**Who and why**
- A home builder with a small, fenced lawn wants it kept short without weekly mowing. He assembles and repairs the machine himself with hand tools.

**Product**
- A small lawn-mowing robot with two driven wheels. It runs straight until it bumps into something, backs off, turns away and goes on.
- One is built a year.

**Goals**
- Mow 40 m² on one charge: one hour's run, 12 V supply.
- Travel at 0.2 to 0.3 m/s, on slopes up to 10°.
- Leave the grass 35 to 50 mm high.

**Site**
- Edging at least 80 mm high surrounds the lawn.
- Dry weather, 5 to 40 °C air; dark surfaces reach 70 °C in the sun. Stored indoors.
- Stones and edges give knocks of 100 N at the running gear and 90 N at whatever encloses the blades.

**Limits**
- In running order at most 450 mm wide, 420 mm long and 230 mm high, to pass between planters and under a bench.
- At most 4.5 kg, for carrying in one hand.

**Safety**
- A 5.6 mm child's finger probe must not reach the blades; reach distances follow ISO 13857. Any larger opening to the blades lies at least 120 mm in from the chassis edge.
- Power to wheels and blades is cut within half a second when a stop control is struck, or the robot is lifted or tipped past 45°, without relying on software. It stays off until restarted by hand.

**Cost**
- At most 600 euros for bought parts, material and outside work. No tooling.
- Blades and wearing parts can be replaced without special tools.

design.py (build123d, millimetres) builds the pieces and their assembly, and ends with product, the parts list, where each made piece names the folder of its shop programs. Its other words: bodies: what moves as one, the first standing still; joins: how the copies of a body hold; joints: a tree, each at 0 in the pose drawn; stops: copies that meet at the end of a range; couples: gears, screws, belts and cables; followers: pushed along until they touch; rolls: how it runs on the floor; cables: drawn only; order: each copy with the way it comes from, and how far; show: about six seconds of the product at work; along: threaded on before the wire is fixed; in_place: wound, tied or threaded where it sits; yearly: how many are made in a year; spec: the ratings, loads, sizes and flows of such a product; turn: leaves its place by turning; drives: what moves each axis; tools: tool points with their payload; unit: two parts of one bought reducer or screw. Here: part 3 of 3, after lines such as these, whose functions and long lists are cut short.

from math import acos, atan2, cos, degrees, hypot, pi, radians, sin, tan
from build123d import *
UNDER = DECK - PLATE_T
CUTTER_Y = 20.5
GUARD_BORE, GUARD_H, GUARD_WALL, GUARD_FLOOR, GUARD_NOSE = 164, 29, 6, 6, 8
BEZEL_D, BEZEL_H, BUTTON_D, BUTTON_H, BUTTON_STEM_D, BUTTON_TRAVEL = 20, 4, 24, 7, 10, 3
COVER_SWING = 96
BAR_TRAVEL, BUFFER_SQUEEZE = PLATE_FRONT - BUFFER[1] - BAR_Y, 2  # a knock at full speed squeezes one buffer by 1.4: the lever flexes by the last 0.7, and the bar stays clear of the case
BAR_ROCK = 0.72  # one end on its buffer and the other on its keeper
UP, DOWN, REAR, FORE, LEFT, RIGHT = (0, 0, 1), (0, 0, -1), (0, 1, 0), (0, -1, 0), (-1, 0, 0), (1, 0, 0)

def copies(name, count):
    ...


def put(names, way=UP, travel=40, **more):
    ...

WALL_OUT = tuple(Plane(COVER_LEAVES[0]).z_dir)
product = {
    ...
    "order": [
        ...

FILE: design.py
        put(copies("Switch washer", 2), DOWN), put(copies("Switch nut", 2), DOWN), put("Switch capacitor-1"), put(copies("Bumper buffer", 3), FORE),
        {"group": "bumper", "steps": [put("Bumper bar-1"), put(copies("Bumper arm", 2), DOWN)]},
        put("@bumper", DOWN), put(copies("Bumper keeper", 2), DOWN), put(copies("Keeper nut", 4), DOWN), {"put": copies("Cable tie", 2), "in_place": "tied"},
        put("Grommet-1"), put("Pierced tape-1"), put(["Main switch-1", "Stop button-1"]), put("Main switch nut-1", DOWN),
        put("Switch housing-1", DOWN), put(copies("Housing screw", 2)), put(copies("Housing nut", 2), DOWN), put("Tape-1", UP, 5), put("Tape-2", UP, 5),
        put("Board carrier-1", UP, 80), put(copies("Carrier screw", 2), REAR),
        {"group": "controller", "steps": [
            put("Controller board-1"), put(copies("Header socket", 2), REAR), put(copies("Controller screw", 4), REAR), put(copies("Long spacer", 4), FORE)]},
        put("@controller", REAR), {"put": copies("Controller nut", 4), "path": [[0, -10, 0], [0, 0, 80]]},
        {"group": "shield", "steps": [put("Motor shield-1"), put(copies("Header pins", 2), FORE)]}, {"put": ["@shield"], "path": [[0, 8, 0], [0, 0, 80]]},
        put("Battery-1", UP, 80), {"put": ["Battery strap-1"], "in_place": "threaded"},
        {"group": "cover", "steps": [
            put("Cover-1"), *[put([f"Plate leaf-{k}", f"Cover leaf-{k}"], WALL_OUT) for k in (1, 2)], put(copies("Cover screw", 4), WALL_OUT),
            *[{"put": copies(name, 4), "path": [[-10 * v for v in WALL_OUT], [0, 0, -40]]} for name in ("Cover washer", "Cover nut")]]},
        put("@cover", UP, 140), put(copies("Hinge screw", 4)), put(copies("Hinge washer", 4), DOWN), put(copies("Hinge nut", 4), DOWN),
    ],
    "show": [
        {"move": {"roll": 100, "castor swivel.turn": 180, "cutter": -720}, "seconds": 0.5, "steady": True},  # sets off, and the castor swings round to trail
        {"move": {"roll": 300, "cutter": -2160}, "seconds": 1, "steady": True},  # mows
        {"move": {"bumper.slide": BAR_TRAVEL / 2, "bumper.turn": -BAR_ROCK, "cutter": -2520}, "seconds": 0.25, "steady": True},  # meets the border with its left end
        {"move": {"bumper.slide": BAR_TRAVEL, "bumper.turn": 0, "cutter": -2880}, "seconds": 0.25, "steady": True},
        {"move": {"roll": 150, "castor swivel.turn": 360, "bumper.slide": 0, "cutter": -3960}, "seconds": 0.8, "steady": True},  # backs off
        {"move": {"roll": 0, "cutter": -5040}, "seconds": 0.8},
        {"move": {"stop button": BUTTON_TRAVEL}, "seconds": 0.2},  # is stopped
        {"move": {"cover": COVER_SWING}, "seconds": 1.2},  # and is opened to reach the charging socket and the start button
        {"move": {"cover": 0}, "seconds": 1},
    ],
    "spec": {"grams": 3800, "size": [399, 336, 199], "volts": 12, "run_hours": 1,
             "loads": [{"on": "Castor wheel-1", "newtons": 100, "way": REAR}, {"on": "Blade guard-1", "newtons": 90, "way": REAR, "at": [0, CUTTER_Y - GUARD_BORE / 2 - GUARD_WALL, UNDER - GUARD_H + GUARD_NOSE]}]},
}
